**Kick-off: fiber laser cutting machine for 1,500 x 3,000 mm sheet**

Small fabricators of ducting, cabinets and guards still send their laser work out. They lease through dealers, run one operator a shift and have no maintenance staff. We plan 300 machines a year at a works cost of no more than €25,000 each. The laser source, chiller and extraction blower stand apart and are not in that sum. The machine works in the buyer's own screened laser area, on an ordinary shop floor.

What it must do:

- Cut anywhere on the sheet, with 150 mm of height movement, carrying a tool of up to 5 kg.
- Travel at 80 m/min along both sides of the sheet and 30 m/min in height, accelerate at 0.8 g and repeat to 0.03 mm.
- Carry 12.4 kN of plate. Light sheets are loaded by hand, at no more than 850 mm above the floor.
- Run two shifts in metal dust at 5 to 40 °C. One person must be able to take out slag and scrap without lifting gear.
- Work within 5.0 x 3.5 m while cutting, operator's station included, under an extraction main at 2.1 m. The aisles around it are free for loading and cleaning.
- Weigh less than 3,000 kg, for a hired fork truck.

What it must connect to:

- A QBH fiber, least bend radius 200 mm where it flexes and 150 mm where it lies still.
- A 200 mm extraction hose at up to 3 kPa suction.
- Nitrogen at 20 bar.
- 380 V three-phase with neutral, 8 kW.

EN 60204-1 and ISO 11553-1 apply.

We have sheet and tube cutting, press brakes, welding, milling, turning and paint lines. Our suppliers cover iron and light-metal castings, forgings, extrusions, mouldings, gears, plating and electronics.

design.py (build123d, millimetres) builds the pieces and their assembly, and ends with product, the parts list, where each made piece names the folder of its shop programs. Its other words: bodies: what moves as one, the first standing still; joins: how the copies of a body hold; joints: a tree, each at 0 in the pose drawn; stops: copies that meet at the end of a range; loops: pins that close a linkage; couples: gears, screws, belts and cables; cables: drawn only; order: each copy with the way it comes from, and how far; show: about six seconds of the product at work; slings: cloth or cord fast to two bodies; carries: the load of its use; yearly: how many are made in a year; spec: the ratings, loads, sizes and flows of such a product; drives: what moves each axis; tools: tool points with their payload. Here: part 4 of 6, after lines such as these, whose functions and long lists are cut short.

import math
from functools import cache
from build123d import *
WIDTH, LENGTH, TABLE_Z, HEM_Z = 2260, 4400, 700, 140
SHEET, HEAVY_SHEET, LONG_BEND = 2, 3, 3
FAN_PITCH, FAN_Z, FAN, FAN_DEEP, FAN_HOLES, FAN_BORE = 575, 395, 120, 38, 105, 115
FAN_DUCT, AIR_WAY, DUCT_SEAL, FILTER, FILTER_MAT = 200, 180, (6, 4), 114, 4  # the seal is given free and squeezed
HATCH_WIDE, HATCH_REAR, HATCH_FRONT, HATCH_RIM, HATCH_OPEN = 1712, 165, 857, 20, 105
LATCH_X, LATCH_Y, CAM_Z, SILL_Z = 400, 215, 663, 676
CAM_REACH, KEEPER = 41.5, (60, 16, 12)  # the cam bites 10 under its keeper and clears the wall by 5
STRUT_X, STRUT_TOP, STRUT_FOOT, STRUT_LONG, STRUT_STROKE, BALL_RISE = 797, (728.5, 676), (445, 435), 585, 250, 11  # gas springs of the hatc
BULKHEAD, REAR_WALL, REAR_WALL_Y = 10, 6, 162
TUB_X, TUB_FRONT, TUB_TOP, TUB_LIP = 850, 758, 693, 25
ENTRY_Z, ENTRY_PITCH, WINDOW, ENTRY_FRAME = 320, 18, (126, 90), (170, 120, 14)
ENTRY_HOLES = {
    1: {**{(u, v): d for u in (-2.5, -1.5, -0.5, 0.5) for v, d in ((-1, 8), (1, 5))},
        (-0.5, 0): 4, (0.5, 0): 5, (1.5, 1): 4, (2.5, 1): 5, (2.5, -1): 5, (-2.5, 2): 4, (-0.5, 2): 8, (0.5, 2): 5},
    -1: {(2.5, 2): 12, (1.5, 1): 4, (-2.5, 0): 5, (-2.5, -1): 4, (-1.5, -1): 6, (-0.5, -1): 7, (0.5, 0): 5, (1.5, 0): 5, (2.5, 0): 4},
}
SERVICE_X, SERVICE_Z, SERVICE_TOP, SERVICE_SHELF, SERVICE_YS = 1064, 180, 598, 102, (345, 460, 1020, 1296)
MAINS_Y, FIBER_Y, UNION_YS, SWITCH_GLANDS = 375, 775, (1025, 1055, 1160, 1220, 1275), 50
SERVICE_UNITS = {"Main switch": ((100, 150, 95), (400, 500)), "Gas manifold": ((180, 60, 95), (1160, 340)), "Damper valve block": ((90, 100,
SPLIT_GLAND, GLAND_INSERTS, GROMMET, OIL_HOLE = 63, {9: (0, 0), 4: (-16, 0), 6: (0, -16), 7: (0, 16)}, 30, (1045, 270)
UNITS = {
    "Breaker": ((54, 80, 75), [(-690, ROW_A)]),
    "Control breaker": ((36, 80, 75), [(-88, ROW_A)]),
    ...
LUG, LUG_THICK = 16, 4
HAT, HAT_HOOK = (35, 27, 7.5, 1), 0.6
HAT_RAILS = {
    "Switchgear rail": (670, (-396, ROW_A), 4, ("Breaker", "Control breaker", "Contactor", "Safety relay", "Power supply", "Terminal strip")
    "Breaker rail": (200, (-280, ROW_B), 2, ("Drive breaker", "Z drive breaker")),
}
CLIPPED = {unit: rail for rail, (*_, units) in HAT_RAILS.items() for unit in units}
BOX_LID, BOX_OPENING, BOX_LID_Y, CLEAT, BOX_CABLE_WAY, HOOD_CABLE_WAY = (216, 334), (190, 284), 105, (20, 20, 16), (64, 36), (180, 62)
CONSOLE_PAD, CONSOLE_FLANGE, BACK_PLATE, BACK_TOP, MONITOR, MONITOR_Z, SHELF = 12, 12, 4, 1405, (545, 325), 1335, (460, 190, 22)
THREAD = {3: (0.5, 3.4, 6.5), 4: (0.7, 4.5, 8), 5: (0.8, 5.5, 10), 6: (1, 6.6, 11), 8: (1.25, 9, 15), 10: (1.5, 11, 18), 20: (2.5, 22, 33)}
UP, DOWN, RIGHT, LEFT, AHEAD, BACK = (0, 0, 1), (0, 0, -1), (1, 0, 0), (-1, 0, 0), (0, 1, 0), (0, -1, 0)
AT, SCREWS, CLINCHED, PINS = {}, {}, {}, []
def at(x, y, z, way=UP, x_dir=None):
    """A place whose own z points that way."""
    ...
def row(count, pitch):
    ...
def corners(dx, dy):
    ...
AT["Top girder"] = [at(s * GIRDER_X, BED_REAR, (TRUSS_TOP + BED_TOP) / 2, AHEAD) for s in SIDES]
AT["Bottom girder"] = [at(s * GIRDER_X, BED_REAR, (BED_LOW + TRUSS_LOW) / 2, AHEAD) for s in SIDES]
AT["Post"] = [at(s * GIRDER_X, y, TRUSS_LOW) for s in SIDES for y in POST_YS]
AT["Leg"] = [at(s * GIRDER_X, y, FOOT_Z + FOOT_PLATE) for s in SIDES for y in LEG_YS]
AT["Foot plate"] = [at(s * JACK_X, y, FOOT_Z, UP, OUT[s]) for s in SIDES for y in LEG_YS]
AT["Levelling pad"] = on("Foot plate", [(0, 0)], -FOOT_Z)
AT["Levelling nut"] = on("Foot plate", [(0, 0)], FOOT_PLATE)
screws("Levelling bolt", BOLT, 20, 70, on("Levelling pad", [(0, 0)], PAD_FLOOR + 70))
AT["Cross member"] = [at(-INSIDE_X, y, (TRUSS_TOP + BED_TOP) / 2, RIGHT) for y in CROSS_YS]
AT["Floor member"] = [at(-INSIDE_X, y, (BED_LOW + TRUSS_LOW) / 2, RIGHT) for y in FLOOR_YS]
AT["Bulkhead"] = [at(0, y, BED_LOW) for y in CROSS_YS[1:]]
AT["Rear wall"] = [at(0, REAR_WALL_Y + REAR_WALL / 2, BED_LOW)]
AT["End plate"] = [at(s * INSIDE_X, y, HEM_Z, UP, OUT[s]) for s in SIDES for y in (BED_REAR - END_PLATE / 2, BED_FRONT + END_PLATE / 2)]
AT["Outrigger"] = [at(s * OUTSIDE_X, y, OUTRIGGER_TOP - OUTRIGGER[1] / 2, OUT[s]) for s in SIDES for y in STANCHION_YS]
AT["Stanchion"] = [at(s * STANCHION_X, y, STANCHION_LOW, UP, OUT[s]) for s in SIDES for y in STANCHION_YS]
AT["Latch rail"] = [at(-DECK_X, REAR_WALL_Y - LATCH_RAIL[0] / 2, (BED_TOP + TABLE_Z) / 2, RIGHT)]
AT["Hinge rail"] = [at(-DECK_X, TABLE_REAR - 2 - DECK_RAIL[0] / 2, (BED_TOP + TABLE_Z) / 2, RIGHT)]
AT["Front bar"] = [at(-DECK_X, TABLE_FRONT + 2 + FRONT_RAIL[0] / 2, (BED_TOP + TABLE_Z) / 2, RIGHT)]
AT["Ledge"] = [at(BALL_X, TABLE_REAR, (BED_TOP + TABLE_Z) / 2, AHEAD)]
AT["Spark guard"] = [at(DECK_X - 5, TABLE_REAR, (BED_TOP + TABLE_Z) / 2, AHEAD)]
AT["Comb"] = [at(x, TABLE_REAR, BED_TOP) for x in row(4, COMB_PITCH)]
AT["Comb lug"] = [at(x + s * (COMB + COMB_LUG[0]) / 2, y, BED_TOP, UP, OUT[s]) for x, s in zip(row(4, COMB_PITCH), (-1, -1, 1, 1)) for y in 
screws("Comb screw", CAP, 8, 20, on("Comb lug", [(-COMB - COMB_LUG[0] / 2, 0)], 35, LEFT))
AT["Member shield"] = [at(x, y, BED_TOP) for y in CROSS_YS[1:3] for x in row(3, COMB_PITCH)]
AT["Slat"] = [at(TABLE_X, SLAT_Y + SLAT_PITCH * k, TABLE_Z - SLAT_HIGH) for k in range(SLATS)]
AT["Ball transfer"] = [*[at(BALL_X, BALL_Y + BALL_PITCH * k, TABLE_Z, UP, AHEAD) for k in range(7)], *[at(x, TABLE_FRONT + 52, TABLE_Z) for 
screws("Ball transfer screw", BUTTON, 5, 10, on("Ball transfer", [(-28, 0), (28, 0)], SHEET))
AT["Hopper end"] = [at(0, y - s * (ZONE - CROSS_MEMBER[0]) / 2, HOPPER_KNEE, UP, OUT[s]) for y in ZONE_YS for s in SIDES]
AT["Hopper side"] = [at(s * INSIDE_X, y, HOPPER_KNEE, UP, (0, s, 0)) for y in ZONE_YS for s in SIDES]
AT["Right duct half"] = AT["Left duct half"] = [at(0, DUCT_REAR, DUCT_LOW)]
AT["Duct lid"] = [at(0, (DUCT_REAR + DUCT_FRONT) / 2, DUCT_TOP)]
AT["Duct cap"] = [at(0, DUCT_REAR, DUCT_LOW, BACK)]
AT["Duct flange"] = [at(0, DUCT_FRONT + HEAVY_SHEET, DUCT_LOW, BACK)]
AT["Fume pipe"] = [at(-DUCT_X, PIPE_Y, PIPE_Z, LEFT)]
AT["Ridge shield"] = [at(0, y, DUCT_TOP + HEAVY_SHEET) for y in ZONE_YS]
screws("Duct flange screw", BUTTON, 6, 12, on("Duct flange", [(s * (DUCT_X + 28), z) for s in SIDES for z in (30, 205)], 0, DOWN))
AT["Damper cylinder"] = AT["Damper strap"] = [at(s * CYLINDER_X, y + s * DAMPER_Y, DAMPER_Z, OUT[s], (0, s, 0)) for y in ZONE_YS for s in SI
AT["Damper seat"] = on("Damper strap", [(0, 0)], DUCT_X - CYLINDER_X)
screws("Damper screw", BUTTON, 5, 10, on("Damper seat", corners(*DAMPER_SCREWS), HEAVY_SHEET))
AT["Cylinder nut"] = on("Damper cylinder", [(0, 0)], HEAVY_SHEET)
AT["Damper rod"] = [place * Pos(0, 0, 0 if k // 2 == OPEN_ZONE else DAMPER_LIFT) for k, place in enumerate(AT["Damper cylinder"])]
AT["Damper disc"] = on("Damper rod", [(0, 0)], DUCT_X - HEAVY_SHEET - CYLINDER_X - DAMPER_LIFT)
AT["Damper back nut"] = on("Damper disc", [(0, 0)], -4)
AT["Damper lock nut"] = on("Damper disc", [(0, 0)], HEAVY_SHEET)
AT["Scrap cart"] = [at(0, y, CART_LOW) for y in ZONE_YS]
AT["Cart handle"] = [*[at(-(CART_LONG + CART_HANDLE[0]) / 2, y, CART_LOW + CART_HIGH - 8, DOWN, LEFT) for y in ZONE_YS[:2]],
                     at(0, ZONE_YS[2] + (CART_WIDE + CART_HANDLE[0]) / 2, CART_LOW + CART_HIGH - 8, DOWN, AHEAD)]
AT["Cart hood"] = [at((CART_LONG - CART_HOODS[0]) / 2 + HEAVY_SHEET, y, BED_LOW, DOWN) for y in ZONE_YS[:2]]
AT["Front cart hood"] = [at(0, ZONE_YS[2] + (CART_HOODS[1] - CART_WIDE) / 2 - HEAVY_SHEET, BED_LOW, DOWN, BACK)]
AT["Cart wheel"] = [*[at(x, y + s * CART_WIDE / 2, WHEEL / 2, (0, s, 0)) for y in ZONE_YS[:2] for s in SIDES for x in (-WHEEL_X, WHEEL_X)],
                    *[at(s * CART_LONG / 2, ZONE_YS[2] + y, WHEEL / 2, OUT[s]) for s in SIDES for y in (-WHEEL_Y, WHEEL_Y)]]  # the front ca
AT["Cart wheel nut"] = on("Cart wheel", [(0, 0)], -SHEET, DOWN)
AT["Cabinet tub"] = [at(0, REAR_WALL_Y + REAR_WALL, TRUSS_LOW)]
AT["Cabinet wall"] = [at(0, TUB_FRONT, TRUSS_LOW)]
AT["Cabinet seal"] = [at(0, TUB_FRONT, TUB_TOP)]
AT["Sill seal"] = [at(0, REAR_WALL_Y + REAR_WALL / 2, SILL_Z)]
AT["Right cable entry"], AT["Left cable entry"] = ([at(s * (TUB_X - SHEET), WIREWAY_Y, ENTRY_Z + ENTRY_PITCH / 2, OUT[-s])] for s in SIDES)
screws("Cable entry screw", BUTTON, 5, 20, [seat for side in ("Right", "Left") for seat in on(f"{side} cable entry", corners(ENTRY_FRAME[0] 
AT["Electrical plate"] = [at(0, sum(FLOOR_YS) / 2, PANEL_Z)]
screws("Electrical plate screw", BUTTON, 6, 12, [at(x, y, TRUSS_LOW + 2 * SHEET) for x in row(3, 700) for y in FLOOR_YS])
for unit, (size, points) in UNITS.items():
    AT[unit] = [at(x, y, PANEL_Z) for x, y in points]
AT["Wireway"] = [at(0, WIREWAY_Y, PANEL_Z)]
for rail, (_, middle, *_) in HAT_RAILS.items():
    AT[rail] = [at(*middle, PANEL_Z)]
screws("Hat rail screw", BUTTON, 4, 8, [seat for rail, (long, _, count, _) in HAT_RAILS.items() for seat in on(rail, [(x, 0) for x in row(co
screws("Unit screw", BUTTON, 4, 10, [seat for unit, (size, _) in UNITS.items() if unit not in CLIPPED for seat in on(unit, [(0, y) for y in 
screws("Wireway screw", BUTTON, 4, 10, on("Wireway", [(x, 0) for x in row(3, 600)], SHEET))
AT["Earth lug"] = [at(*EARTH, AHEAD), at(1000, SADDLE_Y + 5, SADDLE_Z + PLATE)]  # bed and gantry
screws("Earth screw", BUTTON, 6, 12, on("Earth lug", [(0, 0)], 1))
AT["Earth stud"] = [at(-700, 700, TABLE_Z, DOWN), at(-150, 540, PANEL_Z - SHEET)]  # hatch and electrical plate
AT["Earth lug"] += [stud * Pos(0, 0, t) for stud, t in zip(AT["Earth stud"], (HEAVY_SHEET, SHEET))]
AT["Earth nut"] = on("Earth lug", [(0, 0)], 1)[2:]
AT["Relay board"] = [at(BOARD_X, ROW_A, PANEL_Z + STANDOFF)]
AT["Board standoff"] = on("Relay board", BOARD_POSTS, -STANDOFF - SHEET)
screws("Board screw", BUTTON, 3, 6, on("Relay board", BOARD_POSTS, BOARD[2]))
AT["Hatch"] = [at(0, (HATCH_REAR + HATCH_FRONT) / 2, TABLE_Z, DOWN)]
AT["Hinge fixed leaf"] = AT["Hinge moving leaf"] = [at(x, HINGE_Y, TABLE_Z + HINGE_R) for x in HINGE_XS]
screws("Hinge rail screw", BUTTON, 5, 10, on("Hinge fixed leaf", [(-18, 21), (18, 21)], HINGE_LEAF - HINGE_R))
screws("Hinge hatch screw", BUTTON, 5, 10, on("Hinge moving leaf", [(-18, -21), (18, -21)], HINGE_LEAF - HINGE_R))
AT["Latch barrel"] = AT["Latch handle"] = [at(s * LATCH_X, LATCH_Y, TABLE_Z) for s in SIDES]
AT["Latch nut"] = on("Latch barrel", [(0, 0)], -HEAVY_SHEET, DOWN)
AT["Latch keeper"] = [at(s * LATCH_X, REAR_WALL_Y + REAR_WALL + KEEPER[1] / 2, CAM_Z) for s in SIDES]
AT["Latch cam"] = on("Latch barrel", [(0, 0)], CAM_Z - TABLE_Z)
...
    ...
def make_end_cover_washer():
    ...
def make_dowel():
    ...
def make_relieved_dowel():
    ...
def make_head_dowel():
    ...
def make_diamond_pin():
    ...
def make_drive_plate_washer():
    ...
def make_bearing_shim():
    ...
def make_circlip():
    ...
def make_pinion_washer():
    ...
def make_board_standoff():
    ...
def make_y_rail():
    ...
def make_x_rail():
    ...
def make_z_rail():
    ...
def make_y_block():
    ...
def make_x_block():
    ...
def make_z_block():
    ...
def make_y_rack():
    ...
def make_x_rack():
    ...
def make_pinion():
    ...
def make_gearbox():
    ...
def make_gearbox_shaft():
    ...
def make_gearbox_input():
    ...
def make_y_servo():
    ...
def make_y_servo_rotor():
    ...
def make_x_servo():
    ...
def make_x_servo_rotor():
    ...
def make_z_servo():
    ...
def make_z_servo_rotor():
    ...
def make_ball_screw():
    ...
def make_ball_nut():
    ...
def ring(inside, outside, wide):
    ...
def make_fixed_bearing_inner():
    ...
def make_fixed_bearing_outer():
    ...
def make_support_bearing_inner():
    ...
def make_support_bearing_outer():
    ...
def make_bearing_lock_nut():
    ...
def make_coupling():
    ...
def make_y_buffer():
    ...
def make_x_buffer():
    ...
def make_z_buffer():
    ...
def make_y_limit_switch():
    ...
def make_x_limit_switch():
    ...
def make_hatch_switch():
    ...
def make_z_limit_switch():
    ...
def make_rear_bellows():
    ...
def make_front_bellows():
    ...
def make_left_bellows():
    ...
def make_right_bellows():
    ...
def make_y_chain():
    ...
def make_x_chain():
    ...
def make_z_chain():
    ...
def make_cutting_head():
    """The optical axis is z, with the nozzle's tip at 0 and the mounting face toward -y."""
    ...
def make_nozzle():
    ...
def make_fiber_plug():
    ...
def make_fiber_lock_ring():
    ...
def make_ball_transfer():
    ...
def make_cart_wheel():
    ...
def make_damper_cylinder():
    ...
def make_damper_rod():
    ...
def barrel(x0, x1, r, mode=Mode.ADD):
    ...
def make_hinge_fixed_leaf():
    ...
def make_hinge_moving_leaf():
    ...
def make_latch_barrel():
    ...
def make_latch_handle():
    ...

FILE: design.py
@cache
def make_latch_cam():
    with BuildPart() as part:
        with BuildSketch():
            with Locations((0, -CAM_REACH)):
                RectangleRounded(20, CAM_REACH + 10.5, 4, align=(Align.CENTER, Align.MIN))
            Rectangle(8.05, 8.05, mode=CUT)
        extrude(amount=-4)
        with BuildSketch(Plane.XZ.offset(15)):  # ramps, which draw the hatch onto its seals
            Polygon((3, 0), (10, -2.5), (10, 0), align=None)
            mirror(about=Plane.YZ)
        extrude(amount=CAM_REACH, mode=CUT)
    return part.part


def ball_stud():
    with BuildPart() as part:
        Sphere(5)
        rod(5.4, -BALL_RISE, 0)
        hexagon(8, -BALL_RISE, 4 - BALL_RISE)
        rod(6, -BALL_RISE - 12.5, -BALL_RISE)
    return part.part


@cache
def make_gas_spring_tube_stud():
    return ball_stud()


@cache
def make_gas_spring_rod_stud():
    return ball_stud()


def ball_socket():
    rod(16, -3, 7)
    barrel(6, 20, 5)
    Sphere(5.1, mode=CUT)


@cache
def make_gas_spring_tube():
    with BuildPart() as part:
        ball_socket()
        barrel(20, STRUT_STROKE + 62, 9)
        barrel(26, STRUT_STROKE + 62, 4.1, CUT)
    return part.part


@cache
def make_gas_spring_rod():
    with BuildPart() as part:
        ball_socket()
        barrel(20, STRUT_LONG - STRUT_STROKE - 26, 4)
    return part.part


@cache
def make_sill_seal():
    with BuildPart() as part:  # squeezed from 6 to 4 by the hatch's rim
        Box(2 * TUB_X - 10, REAR_WALL, TABLE_Z - HATCH_RIM - SILL_Z, align=STANDS)
    return part.part


@cache
def make_cabinet_seal():
    with BuildPart() as part:  # squeezed from 6 to 4
        block(5 - TUB_X, TUB_X - 5, REAR_WALL_Y + 22 - TUB_FRONT, 20, 0, TABLE_Z - HEAVY_SHEET - TUB_TOP)
        block(20 - TUB_X, TUB_X - 20, -TUB_FRONT, 5, 0, TABLE_Z, CUT)
    return part.part


def edging(opening, r, t=SHEET):
    with BuildPart() as part:
        for z, thick, grown in ((-t, t, 0), (0, 1.5, 2), (-t - 1.5, 1.5, 2)):
            with BuildSketch(Plane.XY.offset(z)):
                RectangleRounded(opening[0] + 2 * grown, opening[1] + 2 * grown, r + grown)
                RectangleRounded(opening[0] - 4, opening[1] - 4, r - 2, mode=CUT)
            extrude(amount=thick)
    return part.part


def cable_entry(piece, s):
    """A split frame with a gasket, and a slit insert round each cable."""
    with BuildPart() as part:
        with BuildSketch():
            RectangleRounded(*ENTRY_FRAME[:2], 8)
            for (u, v), d in ENTRY_HOLES[s].items():
                with Locations((u * ENTRY_PITCH, s * (0.5 - v) * ENTRY_PITCH)):
                    Circle(d / 2, mode=CUT)
        extrude(amount=ENTRY_FRAME[2])
        drilled(part, piece, "Cable entry screw")
    return part.part


@cache
def make_right_cable_entry():
    return cable_entry("Right cable entry", 1)


@cache
def make_left_cable_entry():
    return cable_entry("Left cable entry", -1)


@cache
def make_fan_duct_seal():
    return ring(FAN_DUCT - 16, FAN_DUCT + 12, DUCT_SEAL[0])  # the duct's rim presses a third into it


@cache
def make_hood_grommet():
    return edging(HOOD_CABLE_WAY, 8, 2 * SHEET)


@cache
def make_box_grommet():
    return edging(BOX_CABLE_WAY, 5)


def grommet(t):
    with BuildPart() as part:
        rod(GROMMET + 7, 0, 2.2)
        rod(GROMMET + 3, -t - 2.2, -t)  # the lip that is pushed through the hole
        fillet(part.edges().filter_by(GeomType.CIRCLE), 0.8)
        rod(GROMMET, -t, 0)
        Hole(GROMMET / 2 - 3)
    return part.part


@cache
def make_grommet():
    return grommet(SHEET)


@cache
def make_console_grommet():
    return grommet(BACK_PLATE)


@cache
def make_split_gland():
    with BuildPart() as part:  # closes round the fiber once its plug has passed the hole
        hexagon(70, 0, 24)
        rod(SPLIT_GLAND, -14, 0)
        for d, point in GLAND_INSERTS.items():
            rod(d, -14, 24, [point], CUT)
    return part.part


@cache
def make_cable_gland():
    with BuildPart() as part:
        hexagon(30, 0, 22)
        turned((0, -10), (12.5, -10), (12.5, 0), (14, 22), (10, 30), (0, 30))
        Hole(7)
    return part.part


def union(tube_d):
    with BuildPart() as part:
        rod(14, -20, 18)
        hexagon(19, 0, 6)
        Hole(tube_d / 2)
    return part.part


@cache
def make_water_union():
    return union(6)


@cache
def make_gas_union():
    return union(8)


@cache
def make_oil_pump():
    with BuildPart() as part:
        block(-70, 70, -20, 85, 0, HEAVY_SHEET)  # wall bracket
        for wide, deep, low, high in ((150, 100, 0, 30), (140, 92, -140, 0), (90, 70, 30, 58)):  # lid, tank, timer
            with BuildSketch(at(0, low, 53, AHEAD)):
                RectangleRounded(wide, deep, 14)
            extrude(amount=high - low)
        with Locations(at(-58, 30, 80, AHEAD)):  # outlet
            Cylinder(6, 14, align=STANDS)
        with Locations(at(58, 30, 75, AHEAD)):  # filler cap
            Cylinder(12, 12, align=STANDS)
        rod(40, 100, 110, [(-10, 12)])  # gauge
        drilled(part, "Oil pump", "Oil pump screw")
    return part.part


@cache
def make_oil_distributor():
    with BuildPart() as part:
        Box(70, 16, 16, align=STANDS)
        rod(9, 16, 22, [(x, 0) for x in row(4, 11)])
        drilled(part, "Oil distributor", "Distributor screw")
    return part.part


# ---------------------------------------------------------------- bought: electrics


@cache
def make_fan():
    with BuildPart() as part:
        with BuildSketch(Plane.XY, Plane.XY.offset(FAN_DEEP - 5)):
            RectangleRounded(FAN, FAN, 6)
        extrude(amount=5)
        rod(FAN - 1, 0, FAN_DEEP)
        rod(FAN_BORE, 0, FAN_DEEP, mode=CUT)
        rod(60, FAN_DEEP - 5, FAN_DEEP)
        block(-FAN / 2, FAN / 2, -3, 3, FAN_DEEP - 5, FAN_DEEP)
        rod(4, 0, FAN_DEEP, corners(FAN_HOLES, FAN_HOLES), CUT)
    return part.part


@cache
def make_fan_rotor():
    with BuildPart() as part:
        rod(58, 3, FAN_DEEP - 5)
        with Locations((0, 0, 17)):
            with PolarLocations(39, 5):
                Box(30, 34, 1.5, rotation=(40, 0, 0))
    return part.part


def grille(t):
    with BuildSketch() as slots:
        for r in range(53, 10, -9):
            Circle(r)
            Circle(r - 7, mode=CUT)
        for angle in (0, 90):
            Rectangle(FAN, 4, rotation=angle, mode=CUT)
    extrude(slots.sketch, t, mode=CUT)


@cache
def make_fan_guard():
    with BuildPart() as part:
        with BuildSketch():
            RectangleRounded(FAN + 4, FAN + 4, 6)
        extrude(amount=SHEET + FILTER_MAT + 3)
        rod(FILTER, SHEET, FAN, mode=CUT)
        rod(FILTER + 1.2, SHEET + FILTER_MAT, SHEET + FILTER_MAT + 1.5, mode=CUT)  # the cover snaps in here
        grille(SHEET)
        counterbored(part, "Fan guard", "Fan screw")
    return part.part


@cache
def make_filter_mat():
    with BuildPart() as part:
        rod(FILTER, 0, FILTER_MAT)
    return part.part


@cache
def make_filter_cover():
    with BuildPart() as part:
        r = FILTER / 2
        turned((0, 0), (r - 0.2, 0), (r + 0.4, 1), (r + 0.4, 1.4), (r - 0.2, 1.6), (r - 0.2, 3), (0, 3))
        grille(3)
    return part.part


def lugs(name, d):
    wide, long, _ = (UNITS | SERVICE_UNITS)[name][0]
    Box(min(wide, 40), long + 2 * LUG, LUG_THICK, align=STANDS)
    rod(THREAD[d][1], 0, LUG_THICK, [(0, y) for y in row(2, long + LUG)], CUT)


def cabinet_unit(name, poles=0, fins=0):
    """A case with a rail clip or two screw lugs, a row of terminals at each end of its top, and cooling fins on its side."""
    wide, long, high = (UNITS | SERVICE_UNITS)[name][0]
    with BuildPart() as part:
        Box(wide, long, high, align=STANDS)
        Box(wide - 6, long / 3, high + 6, align=STANDS)
        rod(6, high - 6, high, [(x, y) for x in row(poles, wide / poles) for y in row(2, long - 16)], CUT)
        if fins:
            with Locations(*[(wide / 2, 0, 12 + 8 * k) for k in range(fins)]):
                Box(24, long, 4, mode=CUT)
        if name in CLIPPED:
            brim, _, top, t = HAT
            for half, z0, z1 in ((long, 0, 4), (brim / 2 - HAT_HOOK, 0, top), (brim / 2, top - t, top)):
                block(-wide, wide, -half, half, z0, z1, CUT)
        else:
            lugs(name, 4 if name in UNITS else 6)
    return part.part


def hat_rail(name):
    (brim, crown, top, t), half = HAT, HAT_RAILS[name][0] / 2
    with BuildPart() as part:
        block(-half, half, -crown / 2, crown / 2, 0, top)
        block(-half, half, -brim / 2, brim / 2, top - t, top)
        block(-half, half, t - crown / 2, crown / 2 - t, t, top, CUT)
        slotted(part, name, "Hat rail screw")
    return part.part


@cache
def make_switchgear_rail():
    return hat_rail("Switchgear rail")


@cache
def make_breaker_rail():
    return hat_rail("Breaker rail")


@cache
def make_drive_breaker():
    return cabinet_unit("Drive breaker", 2)


@cache
def make_z_drive_breaker():
    return cabinet_unit("Z drive breaker", 2)


@cache
def make_breaker():
    return cabinet_unit("Breaker", 3)


@cache
def make_control_breaker():
    return cabinet_unit("Control breaker", 2)


@cache
def make_contactor():
    return cabinet_unit("Contactor", 3)


@cache
def make_safety_relay():
    return cabinet_unit("Safety relay", 5)


@cache
def make_power_supply():
    return cabinet_unit("Power supply", 5, 6)


@cache
def make_terminal_strip():
    return cabinet_unit("Terminal strip", 21)


@cache
def make_height_controller():
    return cabinet_unit("Height controller", 5)


@cache
def make_computer():
    return cabinet_unit("Computer", 9, 6)


@cache
def make_damper_valve_block():
    return cabinet_unit("Damper valve block", 3)


@cache
def make_servo_drive():
    return cabinet_unit("Servo drive", 5, 9)


@cache
def make_z_servo_drive():
    return cabinet_unit("Z servo drive", 5, 7)


@cache
def make_gas_manifold():
    wide, long, high = SERVICE_UNITS["Gas manifold"][0]
    with BuildPart() as part:  # oxygen valve, nitrogen valve and proportional valve on one block
        Box(wide, long, 50, align=STANDS)
        lugs("Gas manifold", 6)
        rod(42, 50, high, [(x, 0) for x in row(3, wide / 3)])
    return part.part


@cache
def make_wireway():
    with BuildPart() as part:
        Box(1400, 60, 80, align=STANDS)
        block(-700, 700, -28, 28, SHEET, 80, CUT)
        with Locations(*[(x, 0, 12) for x in row(35, 40)]):
            Box(12, 60, 68, align=STANDS, mode=CUT)
        slotted(part, "Wireway", "Wireway screw")
    return part.part


@cache
def make_earth_lug():
    with BuildPart() as part:
        rod(13, 0, 1)
        block(0, 20, -3, 3, 0, 1)
        with Locations(at(10, 0, 4, RIGHT)):
            Cylinder(3.5, 10, align=STANDS)
        rod(6.4, 0, 1, mode=CUT)
    return part.part


@cache
def make_sensor_box():
    with BuildPart() as part:
        Box(60, 24, 16, align=STANDS)
        rod(8, 16, 24, [(x, 0) for x in row(4, 9)])
        drilled(part, "Sensor box", "Sensor box screw")
    return part.part


@cache
def make_main_switch():
    wide, long, high = SERVICE_UNITS["Main switch"][0]
    with BuildPart() as part:  # in its own sealed case, with two glands below
        with BuildSketch():
            RectangleRounded(wide, long, 8)
        extrude(amount=high)
        lugs("Main switch", 6)
        with Locations(*[at(x, -long / 2, SERVICE_X + SERVICE_FACE, BACK) for x in row(2, SWITCH_GLANDS)]):
            Cylinder(13, 20, align=STANDS)
        rod(8, high - 14, high, mode=CUT)
    return part.part


@cache
def make_main_switch_knob():
    with BuildPart() as part:
        rod(64, 0, 16)
        block(-6, 6, -28, 28, 16, 40)
        rod(8, -12, 0)
    return part.part


@cache
def make_emergency_stop_button():
    with BuildPart() as part:
        rod(40, 20, 39)
        fillet(part.edges().group_by(Axis.Z)[-1], 9)
        rod(29.5, 0, 11)
        rod(22, -13, 20)
    return part.part


@cache
def make_start_button():
    with BuildPart() as part:
        rod(29.5, 0, 11)
        rod(22, -13, 13)
    return part.part


@cache
def make_button_contacts():
    with BuildPart() as part:  # fixing ring with two contact blocks
        rod(29, -17, 0)
        block(-10, 10, -19, 19, -45, -17)
        rod(22, -13, 0, mode=CUT)
    return part.part


@cache
def make_monitor():
    with BuildPart() as part:
        for z, size, r in ((0, (330, 210), 40), (28, MONITOR, 8), (42, MONITOR, 8)):
            with BuildSketch(Plane.XY.offset(z)):
                RectangleRounded(*size, r)
        loft(ruled=True)
        with Locations((0, 3, 42)):
            Box(MONITOR[0] - 16, MONITOR[1] - 24, 3, mode=CUT)
        rod(4, 0, 11, corners(100, 100), CUT)
    return part.part


@cache
def make_keyboard():
    with BuildPart() as part:
        Box(430, 130, 12, align=STANDS)
        with Locations((0, 0, 12)):
            with GridLocations(26, 22, 16, 5):
                Box(22, 18, 4, align=STANDS)
    return part.part

# ---------------------------------------------------------------- assembly

if __name__ == "__main__":
    assembly = Compound(children=[
        *[place * make_top_girder() for place in AT["Top girder"]],  # Top girder
        *[place * make_bottom_girder() for place in AT["Bottom girder"]],  # Bottom girder
        *[place * make_post() for place in AT["Post"]],  # Post
        *[place * make_leg() for place in AT["Leg"]],  # Leg
        *[place * make_foot_plate() for place in AT["Foot plate"]],  # Foot plate
        *[place * make_levelling_pad() for place in AT["Levelling pad"]],  # Levelling pad
        *[place * make_levelling_nut() for place in AT["Levelling nut"]],  # Levelling nut
        *[place * make_screw(*SCREWS["Levelling bolt"]) for place in AT["Levelling bolt"]],  # Levelling bolt
        *[place * make_cross_member() for place in AT["Cross member"]],  # Cross member
        *[place * make_floor_member() for place in AT["Floor member"]],  # Floor member
        *[place * make_bulkhead() for place in AT["Bulkhead"]],  # Bulkhead
        *[place * make_rear_wall() for place in AT["Rear wall"]],  # Rear wall
        *[place * make_end_plate() for place in AT["End plate"]],  # End plate
        *[place * make_outrigger() for place in AT["Outrigger"]],  # Outrigger
        *[place * make_stanchion() for place in AT["Stanchion"]],  # Stanchion
        *[place * make_latch_rail() for place in AT["Latch rail"]],  # Latch rail
        *[place * make_hinge_rail() for place in AT["Hinge rail"]],  # Hinge rail
        *[place * make_front_bar() for place in AT["Front bar"]],  # Front bar
        *[place * make_ledge() for place in AT["Ledge"]],  # Ledge
        *[place * make_spark_guard() for place in AT["Spark guard"]],  # Spark guard
        *[place * make_comb() for place in AT["Comb"]],  # Comb
        *[place * make_comb_lug() for place in AT["Comb lug"]],  # Comb lug
        *[place * make_screw(*SCREWS["Comb screw"]) for place in AT["Comb screw"]],  # Comb screw
        *[place * make_member_shield() for place in AT["Member shield"]],  # Member shield
        *[place * make_slat() for place in AT["Slat"]],  # Slat
        *[place * make_ball_transfer() for place in AT["Ball transfer"]],  # Ball transfer
        *[place * make_screw(*SCREWS["Ball transfer screw"]) for place in AT["Ball transfer screw"]],  # Ball transfer screw
        *[place * make_hopper_end() for place in AT["Hopper end"]],  # Hopper end
        *[place * make_hopper_side() for place in AT["Hopper side"]],  # Hopper side
        *[place * make_right_duct_half() for place in AT["Right duct half"]],  # Right duct half
        *[place * make_left_duct_half() for place in AT["Left duct half"]],  # Left duct half
        *[place * make_duct_lid() for place in AT["Duct lid"]],  # Duct lid
        *[place * make_duct_cap() for place in AT["Duct cap"]],  # Duct cap
        *[place * make_duct_flange() for place in AT["Duct flange"]],  # Duct flange
        *[place * make_fume_pipe() for place in AT["Fume pipe"]],  # Fume pipe
        *[place * make_ridge_shield() for place in AT["Ridge shield"]],  # Ridge shield
        *[place * make_screw(*SCREWS["Duct flange screw"]) for place in AT["Duct flange screw"]],  # Duct flange screw
        *[place * make_damper_cylinder() for place in AT["Damper cylinder"]],  # Damper cylinder
        *[place * make_damper_strap() for place in AT["Damper strap"]],  # Damper strap
        *[place * make_damper_seat() for place in AT["Damper seat"]],  # Damper seat
        *[place * make_screw(*SCREWS["Damper screw"]) for place in AT["Damper screw"]],  # Damper screw
        *[place * make_cylinder_nut() for place in AT["Cylinder nut"]],  # Cylinder nut
        *[place * make_damper_rod() for place in AT["Damper rod"]],  # Damper rod
        *[place * make_damper_disc() for place in AT["Damper disc"]],  # Damper disc
        *[place * make_damper_back_nut() for place in AT["Damper back nut"]],  # Damper back nut
        *[place * make_damper_lock_nut() for place in AT["Damper lock nut"]],  # Damper lock nut
        *[place * make_scrap_cart() for place in AT["Scrap cart"]],  # Scrap cart
        *[place * make_cart_handle() for place in AT["Cart handle"]],  # Cart handle
        *[place * make_cart_hood() for place in AT["Cart hood"]],  # Cart hood
        *[place * make_front_cart_hood() for place in AT["Front cart hood"]],  # Front cart hood
        *[place * make_cart_wheel() for place in AT["Cart wheel"]],  # Cart wheel
        *[place * make_cart_wheel_nut() for place in AT["Cart wheel nut"]],  # Cart wheel nut
        *[place * make_cabinet_tub() for place in AT["Cabinet tub"]],  # Cabinet tub
        *[place * make_cabinet_wall() for place in AT["Cabinet wall"]],  # Cabinet wall
        *[place * make_cabinet_seal() for place in AT["Cabinet seal"]],  # Cabinet seal
        *[place * make_sill_seal() for place in AT["Sill seal"]],  # Sill seal
        *[place * make_right_cable_entry() for place in AT["Right cable entry"]],  # Right cable entry
        *[place * make_left_cable_entry() for place in AT["Left cable entry"]],  # Left cable entry
        *[place * make_screw(*SCREWS["Cable entry screw"]) for place in AT["Cable entry screw"]],  # Cable entry screw
        *[place * make_electrical_plate() for place in AT["Electrical plate"]],  # Electrical plate
        *[place * make_screw(*SCREWS["Electrical plate screw"]) for place in AT["Electrical plate screw"]],  # Electrical plate screw
        *[place * make_breaker() for place in AT["Breaker"]],  # Breaker
        *[place * make_control_breaker() for place in AT["Control breaker"]],  # Control breaker
        *[place * make_drive_breaker() for place in AT["Drive breaker"]],  # Drive breaker
        *[place * make_z_drive_breaker() for place in AT["Z drive breaker"]],  # Z drive breaker
        *[place * make_switchgear_rail() for place in AT["Switchgear rail"]],  # Switchgear rail
        *[place * make_breaker_rail() for place in AT["Breaker rail"]],  # Breaker rail
        *[place * make_screw(*SCREWS["Hat rail screw"]) for place in AT["Hat rail screw"]],  # Hat rail screw
        *[place * make_contactor() for place in AT["Contactor"]],  # Contactor
        *[place * make_safety_relay() for place in AT["Safety relay"]],  # Safety relay
        *[place * make_power_supply() for place in AT["Power supply"]],  # Power supply
        *[place * make_terminal_strip() for place in AT["Terminal strip"]],  # Terminal strip
        *[place * make_height_controller() for place in AT["Height controller"]],  # Height controller
        *[place * make_computer() for place in AT["Computer"]],  # Computer
        *[place * make_gas_manifold() for place in AT["Gas manifold"]],  # Gas manifold
        *[place * make_damper_valve_block() for place in AT["Damper valve block"]],  # Damper valve block
        *[place * make_servo_drive() for place in AT["Servo drive"]],  # Servo drive
        *[place * make_z_servo_drive() for place in AT["Z servo drive"]],  # Z servo drive
        *[place * make_wireway() for place in AT["Wireway"]],  # Wireway
        *[place * make_screw(*SCREWS["Unit screw"]) for place in AT["Unit screw"]],  # Unit screw
        *[place * make_screw(*SCREWS["Wireway screw"]) for place in AT["Wireway screw"]],  # Wireway screw
        *[place * make_earth_lug() for place in AT["Earth lug"]],  # Earth lug
        *[place * make_screw(*SCREWS["Earth screw"]) for place in AT["Earth screw"]],  # Earth screw
        *[place * make_earth_stud() for place in AT["Earth stud"]],  # Earth stud
        *[place * make_earth_nut() for place in AT["Earth nut"]],  # Earth nut
        *[place * make_relay_board() for place in AT["Relay board"]],  # Relay board
        *[place * make_board_standoff() for place in AT["Board standoff"]],  # Board standoff
        *[place * make_screw(*SCREWS["Board screw"]) for place in AT["Board screw"]],  # Board screw
        *[place * make_hatch() for place in AT["Hatch"]],  # Hatch
        *[place * make_hinge_fixed_leaf() for place in AT["Hinge fixed leaf"]],  # Hinge fixed leaf
        *[place * make_hinge_moving_leaf() for place in AT["Hinge moving leaf"]],  # Hinge moving leaf
        *[place * make_screw(*SCREWS["Hinge rail screw"]) for place in AT["Hinge rail screw"]],  # Hinge rail screw
        *[place * make_screw(*SCREWS["Hinge hatch screw"]) for place in AT["Hinge hatch screw"]],  # Hinge hatch screw
        *[place * make_latch_barrel() for place in AT["Latch barrel"]],  # Latch barrel
        *[place * make_latch_handle() for place in AT["Latch handle"]],  # Latch handle
        *[place * make_latch_nut() for place in AT["Latch nut"]],  # Latch nut
        *[place * make_latch_cam() for place in AT["Latch cam"]],  # Latch cam
        *[place * make_latch_keeper() for place in AT["Latch keeper"]],  # Latch keeper
        *[place * make_screw(*SCREWS["Latch screw"]) for place in AT["Latch screw"]],  # Latch screw
        *[place * make_gas_spring_tube() for place in AT["Gas spring tube"]],  # Gas spring tube
        *[place * make_gas_spring_tube_stud() for place in AT["Gas spring tube stud"]],  # Gas spring tube stud
        *[place * make_gas_spring_rod() for place in AT["Gas spring rod"]],  # Gas spring rod
        *[place * make_gas_spring_rod_stud() for place in AT["Gas spring rod stud"]],  # Gas spring rod stud
        *[place * make_hatch_lug() for place in AT["Hatch lug"]],  # Hatch lug
        *[place * make_strut_pad() for place in AT["Strut pad"]],  # Strut pad
        *[place * make_hatch_switch() for place in AT["Hatch switch"]],  # Hatch switch
        *[place * make_switch_lug() for place in AT["Switch lug"]],  # Switch lug
        *[place * make_rear_cover() for place in AT["Rear cover"]],  # Rear cover
        *[place * make_front_cover() for place in AT["Front cover"]],  # Front cover
        *[place * make_screw(*SCREWS["End cover screw"]) for place in AT["End cover screw"]],  # End cover screw
        *[place * make_end_cover_washer() for place in AT["End cover washer"]],  # End cover washer
        *[place * make_niche() for place in AT["Niche"]],  # Niche
        *[place * make_oil_pump() for place in AT["Oil pump"]],  # Oil pump
        *[place * make_screw(*SCREWS["Oil pump screw"]) for place in AT["Oil pump screw"]],  # Oil pump screw
        *[place * make_fan_guard() for place in AT["Fan guard"]],  # Fan guard
        *[place * make_filter_mat() for place in AT["Filter mat"]],  # Filter mat
        *[place * make_filter_cover() for place in AT["Filter cover"]],  # Filter cover
        *[place * make_fan_duct() for place in AT["Fan duct"]],  # Fan duct
        *[place * make_fan_duct_seal() for place in AT["Fan duct seal"]],  # Fan duct seal
        *[place * make_fan() for place in AT["Fan"]],  # Fan
        *[place * make_fan_rotor() for place in AT["Fan rotor"]],  # Fan rotor
        *[place * make_screw(*SCREWS["Fan screw"]) for place in AT["Fan screw"]],  # Fan screw
        *[place * make_service_skirt() for place in AT["Service skirt"]],  # Service skirt
        *[place * make_skirt() for place in AT["Skirt"]],  # Skirt
        *[place * make_screw(*SCREWS["Skirt screw"]) for place in AT["Skirt screw"]],  # Skirt screw
        *[place * make_band() for place in AT["Band"]],  # Band
        *[place * make_screw(*SCREWS["Band screw"]) for place in AT["Band screw"]],  # Band screw
        *[place * make_cable_gland() for place in AT["Cable gland"]],  # Cable gland
        *[place * make_split_gland() for place in AT["Split gland"]],  # Split gland
        *[place * make_split_gland_nut() for place in AT["Split gland nut"]],  # Split gland nut
        *[place * make_gland_nut() for place in AT["Gland nut"]],  # Gland nut
        *[place * make_water_union() for place in AT["Water union"]],  # Water union
        *[place * make_gas_union() for place in AT["Gas union"]],  # Gas union
        *[place * make_union_nut() for place in AT["Union nut"]],  # Union nut
        *[place * make_main_switch_knob() for place in AT["Main switch knob"]],  # Main switch knob
        *[place * make_main_switch() for place in AT["Main switch"]],  # Main switch
        *[place * make_service_panel() for place in AT["Service panel"]],  # Service panel
        *[place * make_service_stud() for place in AT["Service stud"]],  # Service stud
        *[place * make_service_nut() for place in AT["Service nut"]],  # Service nut
        *[place * make_hose_trough() for place in AT["Hose trough"]],  # Hose trough
        *[place * make_console_pad() for place in AT["Console pad"]],  # Console pad
        *[place * make_console_flange() for place in AT["Console flange"]],  # Console flange
        *[place * make_screw(*SCREWS["Console screw"]) for place in AT["Console screw"]],  # Console screw
        *[place * make_console_arm() for place in AT["Console arm"]],  # Console arm
        *[place * make_console_post() for place in AT["Console post"]],  # Console post
        *[place * make_console_box() for place in AT["Console box"]],  # Console box
        *[place * make_console_floor() for place in AT["Console floor"]],  # Console floor
        *[place * make_console_back() for place in AT["Console back"]],  # Console back
        *[place * make_screw(*SCREWS["Console back screw"]) for place in AT["Console back screw"]],  # Console back screw
        *[place * make_keyboard_shelf() for place in AT["Keyboard shelf"]],  # Keyboard shelf
        *[place * make_keyboard() for place in AT["Keyboard"]],  # Keyboard
        *[place * make_monitor() for place in AT["Monitor"]],  # Monitor
        *[place * make_screw(*SCREWS["Monitor screw"]) for place in AT["Monitor screw"]],  # Monitor screw
        *[place * make_emergency_stop_button() for place in AT["Emergency stop button"]],  # Emergency stop button
        *[place * make_start_button() for place in AT["Start button"]],  # Start button
        *[place * make_button_contacts() for place in AT["Button contacts"]],  # Button contacts
        *[place * make_grommet() for place in AT["Grommet"]],  # Grommet
        *[place * make_console_grommet() for place in AT["Console grommet"]],  # Console grommet
        *[place * make_rail_pad() for place in AT["Rail pad"]],  # Rail pad
        *[place * make_mirrored_rail_pad() for place in AT["Mirrored rail pad"]],  # Mirrored rail pad
        *[place * make_y_rail() for place in AT["Y rail"]],  # Y rail
        *[place * make_y_block() for place in AT["Y block"]],  # Y block
        *[place * make_y_rack() for place in AT["Y rack"]],  # Y rack
        *[place * make_rail_clamp() for place in AT["Rail clamp"]],  # Rail clamp
        *[place * make_screw(*SCREWS["Y rail screw"]) for place in AT["Y rail screw"]],  # Y rail screw
        *[place * make_screw(*SCREWS["Y rack screw"]) for place in AT["Y rack screw"]],  # Y rack screw
        *[place * make_screw(*SCREWS["Rail clamp screw"]) for place in AT["Rail clamp screw"]],  # Rail clamp screw
        *[place * make_y_stop() for place in AT["Y stop"]],  # Y stop
        *[place * make_y_buffer() for place in AT["Y buffer"]],  # Y buffer
        *[place * make_y_dog() for place in AT["Y dog"]],  # Y dog
        *[place * make_y_chain_tray() for place in AT["Y chain tray"]],  # Y chain tray
        *[place * make_y_chain() for place in AT["Y chain"]],  # Y chain
        *[place * make_rear_bellows() for place in AT["Rear bellows"]],  # Rear bellows
        *[place * make_front_bellows() for place in AT["Front bellows"]],  # Front bellows
        *[place * make_screw(*SCREWS["Bellows bed screw"]) for place in AT["Bellows bed screw"]],  # Bellows bed screw
        *[place * make_screw(*SCREWS["Bellows saddle screw"]) for place in AT["Bellows saddle screw"]],  # Bellows saddle screw
        *[place * make_right_saddle() for place in AT["Right saddle"]],  # Right saddle
        *[place * make_left_saddle() for place in AT["Left saddle"]],  # Left saddle
        *[place * make_screw(*SCREWS["Y block screw"]) for place in AT["Y block screw"]],  # Y block screw
        *[place * make_gantry_foot() for place in AT["Gantry foot"]],  # Gantry foot
        *[place * make_screw(*SCREWS["Foot screw"]) for place in AT["Foot screw"]],  # Foot screw
        *[place * make_dowel() for place in AT["Foot dowel"]],  # Foot dowel
        *[place * make_relieved_dowel() for place in AT["Foot diamond pin"]],  # Foot diamond pin
        *[place * make_beam() for place in AT["Beam"]],  # Beam
        *[place * make_screw(*SCREWS["Beam screw"]) for place in AT["Beam screw"]],  # Beam screw
        *[place * make_bellows_plate() for place in AT["Bellows plate"]],  # Bellows plate
        *[place * make_y_chain_arm() for place in AT["Y chain arm"]],  # Y chain arm
        *[place * make_screw(*SCREWS["Chain arm screw"]) for place in AT["Chain arm screw"]],  # Chain arm screw
        *[place * make_y_limit_switch() for place in AT["Y limit switch"]],  # Y limit switch
        *[place * make_motor_hood() for place in AT["Motor hood"]],  # Motor hood
        *[place * make_right_beam_hood() for place in AT["Right beam hood"]],  # Right beam hood
        *[place * make_left_beam_hood() for place in AT["Left beam hood"]],  # Left beam hood
        *[place * make_right_cheek() for place in AT["Right cheek"]],  # Right cheek
        *[place * make_left_cheek() for place in AT["Left cheek"]],  # Left cheek
        *[place * make_housing_side() for place in AT["Housing side"]],  # Housing side
        *[place * make_housing_cleat() for place in AT["Housing cleat"]],  # Housing cleat
        *[place * make_screw(*SCREWS["Housing side screw"]) for place in AT["Housing side screw"]],  # Housing side screw
        *[place * make_hood_wall() for place in AT["Hood wall"]],  # Hood wall
        *[place * make_screw(*SCREWS["Housing screw"]) for place in AT["Housing screw"]],  # Housing screw
        *[place * make_screw(*SCREWS["Cheek screw"]) for place in AT["Cheek screw"]],  # Cheek screw
        *[place * make_x_rail() for place in AT["X rail"]],  # X rail
        *[place * make_x_block() for place in AT["X block"]],  # X block
        *[place * make_x_rack() for place in AT["X rack"]],  # X rack
        *[place * make_screw(*SCREWS["X rail screw"]) for place in AT["X rail screw"]],  # X rail screw
        *[place * make_screw(*SCREWS["X rack screw"]) for place in AT["X rack screw"]],  # X rack screw
        *[place * make_x_stop() for place in AT["X stop"]],  # X stop
        *[place * make_x_buffer() for place in AT["X buffer"]],  # X buffer
        *[place * make_screw(*SCREWS["X stop screw"]) for place in AT["X stop screw"]],  # X stop screw
        *[place * make_dowel() for place in AT["X stop dowel"]],  # X stop dowel
        *[place * make_x_dog() for place in AT["X dog"]],  # X dog
        *[place * make_screw(*SCREWS["X dog screw"]) for place in AT["X dog screw"]],  # X dog screw
        *[place * make_x_chain_tray() for place in AT["X chain tray"]],  # X chain tray
        *[place * make_tray_bracket() for place in AT["Tray bracket"]],  # Tray bracket
        *[place * make_screw(*SCREWS["Tray bracket screw"]) for place in AT["Tray bracket screw"]],  # Tray bracket screw
        *[place * make_screw(*SCREWS["Tray screw"]) for place in AT["Tray screw"]],  # Tray screw
        *[place * make_cable_duct() for place in AT["Cable duct"]],  # Cable duct
        *[place * make_hood_grommet() for place in AT["Hood grommet"]],  # Hood grommet
        *[place * make_screw(*SCREWS["Cable duct screw"]) for place in AT["Cable duct screw"]],  # Cable duct screw
        *[place * make_x_chain() for place in AT["X chain"]],  # X chain
        *[place * make_left_bellows() for place in AT["Left bellows"]],  # Left bellows
        *[place * make_right_bellows() for place in AT["Right bellows"]],  # Right bellows
        *[place * make_screw(*SCREWS["Bellows wall screw"]) for place in AT["Bellows wall screw"]],  # Bellows wall screw
        *[place * make_screw(*SCREWS["Bellows carriage screw"]) for place in AT["Bellows carriage screw"]],  # Bellows carriage screw
        *[place * make_gearbox() for place in AT["Gearbox"]],  # Gearbox
        *[place * make_gearbox_input() for place in AT["Gearbox input"]],  # Gearbox input
        *[place * make_drive_plate() for place in AT["Drive plate"]],  # Drive plate
        *[place * make_pinion() for place in AT["Pinion"]],  # Pinion
        *[place * make_gearbox_shaft() for place in AT["Gearbox shaft"]],  # Gearbox shaft
        *[place * make_pinion_washer() for place in AT["Pinion washer"]],  # Pinion washer
        *[place * make_screw(*SCREWS["Pinion screw"]) for place in AT["Pinion screw"]],  # Pinion screw
        *[place * make_screw(*SCREWS["Gearbox screw"]) for place in AT["Gearbox screw"]],  # Gearbox screw
        *[place * make_drive_plate_washer() for place in AT["Drive plate washer"]],  # Drive plate washer
        *[place * make_screw(*SCREWS["Drive plate screw"]) for place in AT["Drive plate screw"]],  # Drive plate screw
        *[place * make_screw(*SCREWS["Servo screw"]) for place in AT["Servo screw"]],  # Servo screw
        *[place * make_y_servo() for place in AT["Y servo"]],  # Y servo
        *[place * make_y_servo_rotor() for place in AT["Y servo rotor"]],  # Y servo rotor
        *[place * make_x_servo() for place in AT["X servo"]],  # X servo
        *[place * make_x_servo_rotor() for place in AT["X servo rotor"]],  # X servo rotor
        *[place * make_screw(*SCREWS["Hub screw"]) for place in AT["Hub screw"]],  # Hub screw
        *[place * make_jack_block() for place in AT["Jack block"]],  # Jack block
        *[place * make_screw(*SCREWS["Jack block screw"]) for place in AT["Jack block screw"]],  # Jack block screw
        *[place * make_screw(*SCREWS["Jack screw"]) for place in AT["Jack screw"]],  # Jack screw
        *[place * make_jack_nut() for place in AT["Jack nut"]],  # Jack nut
        *[place * make_oil_distributor() for place in AT["Oil distributor"]],  # Oil distributor
        *[place * make_striker() for place in AT["Striker"]],  # Striker
        *[place * make_x_striker() for place in AT["X striker"]],  # X striker
        *[place * make_dowel() for place in AT["Striker dowel"]],  # Striker dowel
        *[place * make_screw(*SCREWS["Striker screw"]) for place in AT["Striker screw"]],  # Striker screw
        *[place * make_screw(*SCREWS["Distributor screw"]) for place in AT["Distributor screw"]],  # Distributor screw
        *[place * make_carriage_plate() for place in AT["Carriage plate"]],  # Carriage plate
        *[place * make_screw(*SCREWS["Top block screw"]) for place in AT["Top block screw"]],  # Top block screw
        *[place * make_z_base() for place in AT["Z base"]],  # Z base
        *[place * make_screw(*SCREWS["Front block screw"]) for place in AT["Front block screw"]],  # Front block screw
        *[place * make_screw(*SCREWS["Z base screw"]) for place in AT["Z base screw"]],  # Z base screw
        *[place * make_z_rail() for place in AT["Z rail"]],  # Z rail
        *[place * make_z_block() for place in AT["Z block"]],  # Z block
        *[place * make_screw(*SCREWS["Z rail screw"]) for place in AT["Z rail screw"]],  # Z rail screw
        *[place * make_z_bottom_plate() for place in AT["Z bottom plate"]],  # Z bottom plate
        *[place * make_z_top_plate() for place in AT["Z top plate"]],  # Z top plate
        *[place * make_z_motor_bracket() for place in AT["Z motor bracket"]],  # Z motor bracket
        *[place * make_ball_screw() for place in AT["Ball screw"]],  # Ball screw
        *[place * make_fixed_bearing_inner() for place in AT["Fixed bearing inner"]],  # Fixed bearing inner
        *[place * make_fixed_bearing_outer() for place in AT["Fixed bearing outer"]],  # Fixed bearing outer
        *[place * make_bearing_lock_nut() for place in AT["Bearing lock nut"]],  # Bearing lock nut
        *[place * make_support_bearing_inner() for place in AT["Support bearing inner"]],  # Support bearing inner
        *[place * make_support_bearing_outer() for place in AT["Support bearing outer"]],  # Support bearing outer
        *[place * make_coupling() for place in AT["Coupling"]],  # Coupling
        *[place * make_z_servo() for place in AT["Z servo"]],  # Z servo
        *[place * make_z_servo_rotor() for place in AT["Z servo rotor"]],  # Z servo rotor
        *[place * make_ball_nut() for place in AT["Ball nut"]],  # Ball nut
        *[place * make_nut_seat() for place in AT["Nut seat"]],  # Nut seat
        *[place * make_screw(*SCREWS["Z bottom screw"]) for place in AT["Z bottom screw"]],  # Z bottom screw
        *[place * make_screw(*SCREWS["Z top screw"]) for place in AT["Z top screw"]],  # Z top screw
        *[place * make_dowel() for place in AT["Z dowel"]],  # Z dowel
        *[place * make_relieved_dowel() for place in AT["Z diamond pin"]],  # Z diamond pin
        *[place * make_z_stop() for place in AT["Z stop"]],  # Z stop
        *[place * make_z_buffer() for place in AT["Z buffer"]],  # Z buffer
        *[place * make_screw(*SCREWS["Z stop screw"]) for place in AT["Z stop screw"]],  # Z stop screw
        *[place * make_screw(*SCREWS["Z bracket screw"]) for place in AT["Z bracket screw"]],  # Z bracket screw
        *[place * make_screw(*SCREWS["Z servo screw"]) for place in AT["Z servo screw"]],  # Z servo screw
        *[place * make_screw(*SCREWS["Coupling screw"]) for place in AT["Coupling screw"]],  # Coupling screw
        *[place * make_bearing_shim() for place in AT["Bearing shim"]],  # Bearing shim
        *[place * make_circlip() for place in AT["Circlip"]],  # Circlip
        *[place * make_z_limit_switch() for place in AT["Z limit switch"]],  # Z limit switch
        *[place * make_x_limit_switch() for place in AT["X limit switch"]],  # X limit switch
        *[place * make_sensor_box() for place in AT["Sensor box"]],  # Sensor box
        *[place * make_screw(*SCREWS["Sensor box screw"]) for place in AT["Sensor box screw"]],  # Sensor box screw
        *[place * make_right_box_side() for place in AT["Right box side"]],  # Right box side
        *[place * make_left_box_side() for place in AT["Left box side"]],  # Left box side
        *[place * make_box_hood() for place in AT["Box hood"]],  # Box hood
        *[place * make_screw(*SCREWS["Box screw"]) for place in AT["Box screw"]],  # Box screw
        *[place * make_box_cleat() for place in AT["Box cleat"]],  # Box cleat
        *[place * make_screw(*SCREWS["Box side screw"]) for place in AT["Box side screw"]],  # Box side screw
        *[place * make_box_lid() for place in AT["Box lid"]],  # Box lid
        *[place * make_screw(*SCREWS["Box lid screw"]) for place in AT["Box lid screw"]],  # Box lid screw
        *[place * make_box_grommet() for place in AT["Box grommet"]],  # Box grommet
        *[place * make_chain_bracket() for place in AT["Chain bracket"]],  # Chain bracket
        *[place * make_z_cover() for place in AT["Z cover"]],  # Z cover
        *[place * make_screw(*SCREWS["Z cover screw"]) for place in AT["Z cover screw"]],  # Z cover screw
        *[place * make_z_chain() for place in AT["Z chain"]],  # Z chain
        *[place * make_screw(*SCREWS["Y chain screw"]) for place in AT["Y chain screw"]],  # Y chain screw
        *[place * make_screw(*SCREWS["X chain screw"]) for place in AT["X chain screw"]],  # X chain screw
        *[place * make_screw(*SCREWS["Z chain screw"]) for place in AT["Z chain screw"]],  # Z chain screw
        *[place * make_z_slide() for place in AT["Z slide"]],  # Z slide
        *[place * make_screw(*SCREWS["Z block screw"]) for place in AT["Z block screw"]],  # Z block screw
        *[place * make_screw(*SCREWS["Ball nut screw"]) for place in AT["Ball nut screw"]],  # Ball nut screw
        *[place * make_screw(*SCREWS["Nut seat screw"]) for place in AT["Nut seat screw"]],  # Nut seat screw
        *[place * make_head_adapter() for place in AT["Head adapter"]],  # Head adapter
        *[place * make_screw(*SCREWS["Adapter screw"]) for place in AT["Adapter screw"]],  # Adapter screw
        *[place * make_cutting_head() for place in AT["Cutting head"]],  # Cutting head
        *[place * make_nozzle() for place in AT["Nozzle"]],  # Nozzle
        *[place * make_fiber_plug() for place in AT["Fiber plug"]],  # Fiber plug
        *[place * make_fiber_lock_ring() for place in AT["Fiber lock ring"]],  # Fiber lock ring
        *[place * make_screw(*SCREWS["Head screw"]) for place in AT["Head screw"]],  # Head screw
        *[place * make_head_dowel() for place in AT["Head dowel"]],  # Head dowel
        *[place * make_diamond_pin() for place in AT["Diamond pin"]],  # Diamond pin
        *[place * make_chain_mast() for place in AT["Chain mast"]],  # Chain mast
        *[place * make_screw(*SCREWS["Mast screw"]) for place in AT["Mast screw"]],  # Mast screw
        *[place * make_clinch_nut(CLINCHED["Hatch nut"]) for place in AT["Hatch nut"]],  # Hatch nut
        *[place * make_clinch_nut(CLINCHED["Rear cover nut"]) for place in AT["Rear cover nut"]],  # Rear cover nut
        *[place * make_clinch_nut(CLINCHED["Front cover nut"]) for place in AT["Front cover nut"]],  # Front cover nut
        *[place * make_clinch_nut(CLINCHED["Niche nut"]) for place in AT["Niche nut"]],  # Niche nut
        *[place * make_clinch_nut(CLINCHED["Electrical plate nut"]) for place in AT["Electrical plate nut"]],  # Electrical plate nut
        *[place * make_clinch_nut(CLINCHED["Cabinet tub nut"]) for place in AT["Cabinet tub nut"]],  # Cabinet tub nut
        *[place * make_clinch_nut(CLINCHED["Console box nut"]) for place in AT["Console box nut"]],  # Console box nut
        *[place * make_clinch_nut(CLINCHED["Y chain tray nut"]) for place in AT["Y chain tray nut"]],  # Y chain tray nut
        *[place * make_clinch_nut(CLINCHED["Y chain arm nut"]) for place in AT["Y chain arm nut"]],  # Y chain arm nut
        *[place * make_clinch_nut(CLINCHED["X chain tray nut"]) for place in AT["X chain tray nut"]],  # X chain tray nut
        *[place * make_clinch_nut(CLINCHED["Chain bracket nut"]) for place in AT["Chain bracket nut"]],  # Chain bracket nut
        *[place * make_clinch_nut(CLINCHED["Chain mast nut"]) for place in AT["Chain mast nut"]],  # Chain mast nut
        *[place * make_clinch_nut(CLINCHED["Bellows plate nut"]) for place in AT["Bellows plate nut"]],  # Bellows plate nut
        *[place * make_clinch_nut(CLINCHED["Motor hood nut"]) for place in AT["Motor hood nut"]],  # Motor hood nut
        *[place * make_clinch_nut(CLINCHED["Hood wall nut"]) for place in AT["Hood wall nut"]],  # Hood wall nut
        *[place * make_clinch_nut(CLINCHED["Box hood nut"]) for place in AT["Box hood nut"]],  # Box hood nut
        *[place * make_clinch_nut(CLINCHED["Right duct half nut"]) for place in AT["Right duct half nut"]],  # Right duct half nut
        *[place * make_clinch_nut(CLINCHED["Right cheek nut"]) for place in AT["Right cheek nut"]],  # Right cheek nut
        *[place * make_clinch_nut(CLINCHED["Right box side nut"]) for place in AT["Right box side nut"]],  # Right box side nut
        *[place * make_clinch_nut(CLINCHED["Left duct half nut"]) for place in AT["Left duct half nut"]],  # Left duct half nut
        *[place * make_clinch_nut(CLINCHED["Left cheek nut"]) for place in AT["Left cheek nut"]],  # Left cheek nut
        *[place * make_clinch_nut(CLINCHED["Left box side nut"]) for place in AT["Left box side nut"]],  # Left box side nut
    ])

# ---------------------------------------------------------------- product: pieces

STEEL, THIN_STEEL, ALUMINIUM, CASTING = "mild steel S235", "steel DC01", "aluminium 6061-T6", "aluminium A356"
GREY, GREEN, WHITE, SLATE, BLACK, ZINC = "#5c6066 paint", "#0cc05a paint", "#eef0f2 paint", "#7a819a paint", "black plastic", "zinc steel"
BED = ["Top girder", "Bottom girder", "Post", "Leg", "Foot plate", "Cross member", "Floor member", "Bulkhead", "Rear wall", "End plate", "Outrigger", "Stanchion", "Latch rail",
       "Hinge rail", "Front bar", "Ledge", "Spark guard", "Comb lug", "Hopper end", "Hopper side", "Cabinet tub", "Cabinet wall", "Console pad", "Rail pad", "Mirrored rail pad", "Y stop", "Y dog", "Y chain tray",
       "Strut pad", "Switch lug", "Right duct half", "Left duct half", "Duct lid", "Duct cap", "Duct flange", "Fume pipe",
       "Cart hood", "Front cart hood", "Latch keeper", "Service panel", "Hose trough"]
MADE = {
    (STEEL, GREY): [*BED, "Damper seat", "Damper strap", "Scrap cart", "Cart handle", "Bellows plate", "Hatch", "Hatch lug", "Fan duct"],
    (STEEL, "steel"): ["Slat", "Comb", "Ridge shield", "Member shield"],
    (STEEL, ZINC): ["Damper disc", "Y chain arm", "Chain mast"],
    (STEEL, "blackened steel"): ["Levelling pad", "Rail clamp", "X stop", "Z stop", "X dog", "Jack block", "Striker", "X striker"],
    (STEEL, WHITE): ["Console flange", "Console arm", "Console post", "Console floor", "Console back", "Keyboard shelf", "Tray bracket", "Housing cleat"],
    (STEEL, SLATE): ["Chain bracket", "Box cleat"],
    (THIN_STEEL, GREY): ["Rear cover", "Niche", "Skirt", "Service skirt", "Right cheek", "Left cheek"],
    (THIN_STEEL, GREEN): ["Band", "Housing side"],
    (THIN_STEEL, WHITE): ["Front cover", "Console box", "Motor hood", "Right beam hood", "Left beam hood", "Hood wall", "X chain tray", "Cable duct", "Z cover"],
    (THIN_STEEL, SLATE): ["Right box side", "Left box side", "Box hood", "Box lid"],
    ("galvanised steel DX51D", ZINC): ["Electrical plate"],
    (CASTING, WHITE): ["Beam", "Gantry foot"],
    (ALUMINIUM, "aluminium"): ["Right saddle", "Left saddle", "Drive plate", "Carriage plate", "Z base", "Z top plate", "Z bottom plate", "Z motor bracket", "Nut seat", "Z slide", "Head adapter"],
    ("FR4", "green plastic"): ["Relay board"],
}


def thread(male, d, z0, z1, points=((0, 0),), pitch=None):
    return [{"male": male, "d": d, "pitch": pitch or THREAD[d][0], "from": [x, y, z0], "to": [x, y, z1]} for x, y in points]


def bought(name, finish, grams, *threads, **words):
    return {"bought": name, "finish": finish, "grams": grams, **({"threads": sum(threads, [])} if threads else {}), **words}


def cross_thread(d, seat, y0, y1):
    return [{"male": False, "d": d, "pitch": THREAD[d][0], "from": [seat[0], y0, seat[2]], "to": [seat[0], y1, seat[2]]}]


def block_threads(size):
    return thread(False, size["thread"], size["top"], size["top"] - size["deep"], corners(*size["holes"]))


RAIL_25, RAIL_20 = "profile rail and carriage 25, standard, 26.5 kN", "profile rail and carriage 20, standard, 17.8 kN"
RACK_SET, GEARBOX = "helical rack and pinion set, module 2, 30 teeth, hardened and ground", "planetary gearbox 90, 5:1, 3 arcmin, 160 N m"
BALL_SCREW, FIXED_PAIR = "ball screw 16 x 10, C5, with machined ends", "angular contact ball bearing pair 7001 DF"
Y_SERVO = "AC servo motor 130, 220 V 1.5 kW, 7.2 N m, 2000 rpm, with 23-bit absolute encoder"
X_SERVO = "AC servo motor 130, 220 V 1 kW, 4.8 N m, 2000 rpm, with 23-bit absolute encoder"
Z_SERVO = "AC servo motor 60, 220 V 400 W, 1.27 N m, 3000 rpm, with 23-bit absolute encoder and brake 1.3 N m"
CYLINDER, HINGE, LATCH = "air cylinder ISO 6432 20 x 50, double acting, magnetic piston", "steel surface hinge 60 x 60 with stop", "quarter-turn latch with keyed T handle"
FAN_UNIT, ISOLATOR = "fan 120 x 38, 24 V 7 W", "enclosed main switch, 3 pole, 400 V 32 A, IP65, with lockable handle"
BELLOWS, CHAIN = "pleated way cover, flame-retardant fabric", "energy chain 32 x 56, opening, with tie combs at its ends"
GAS_SPRING = "gas spring 8/18, stroke 250, length 585, 300 N, ball sockets"
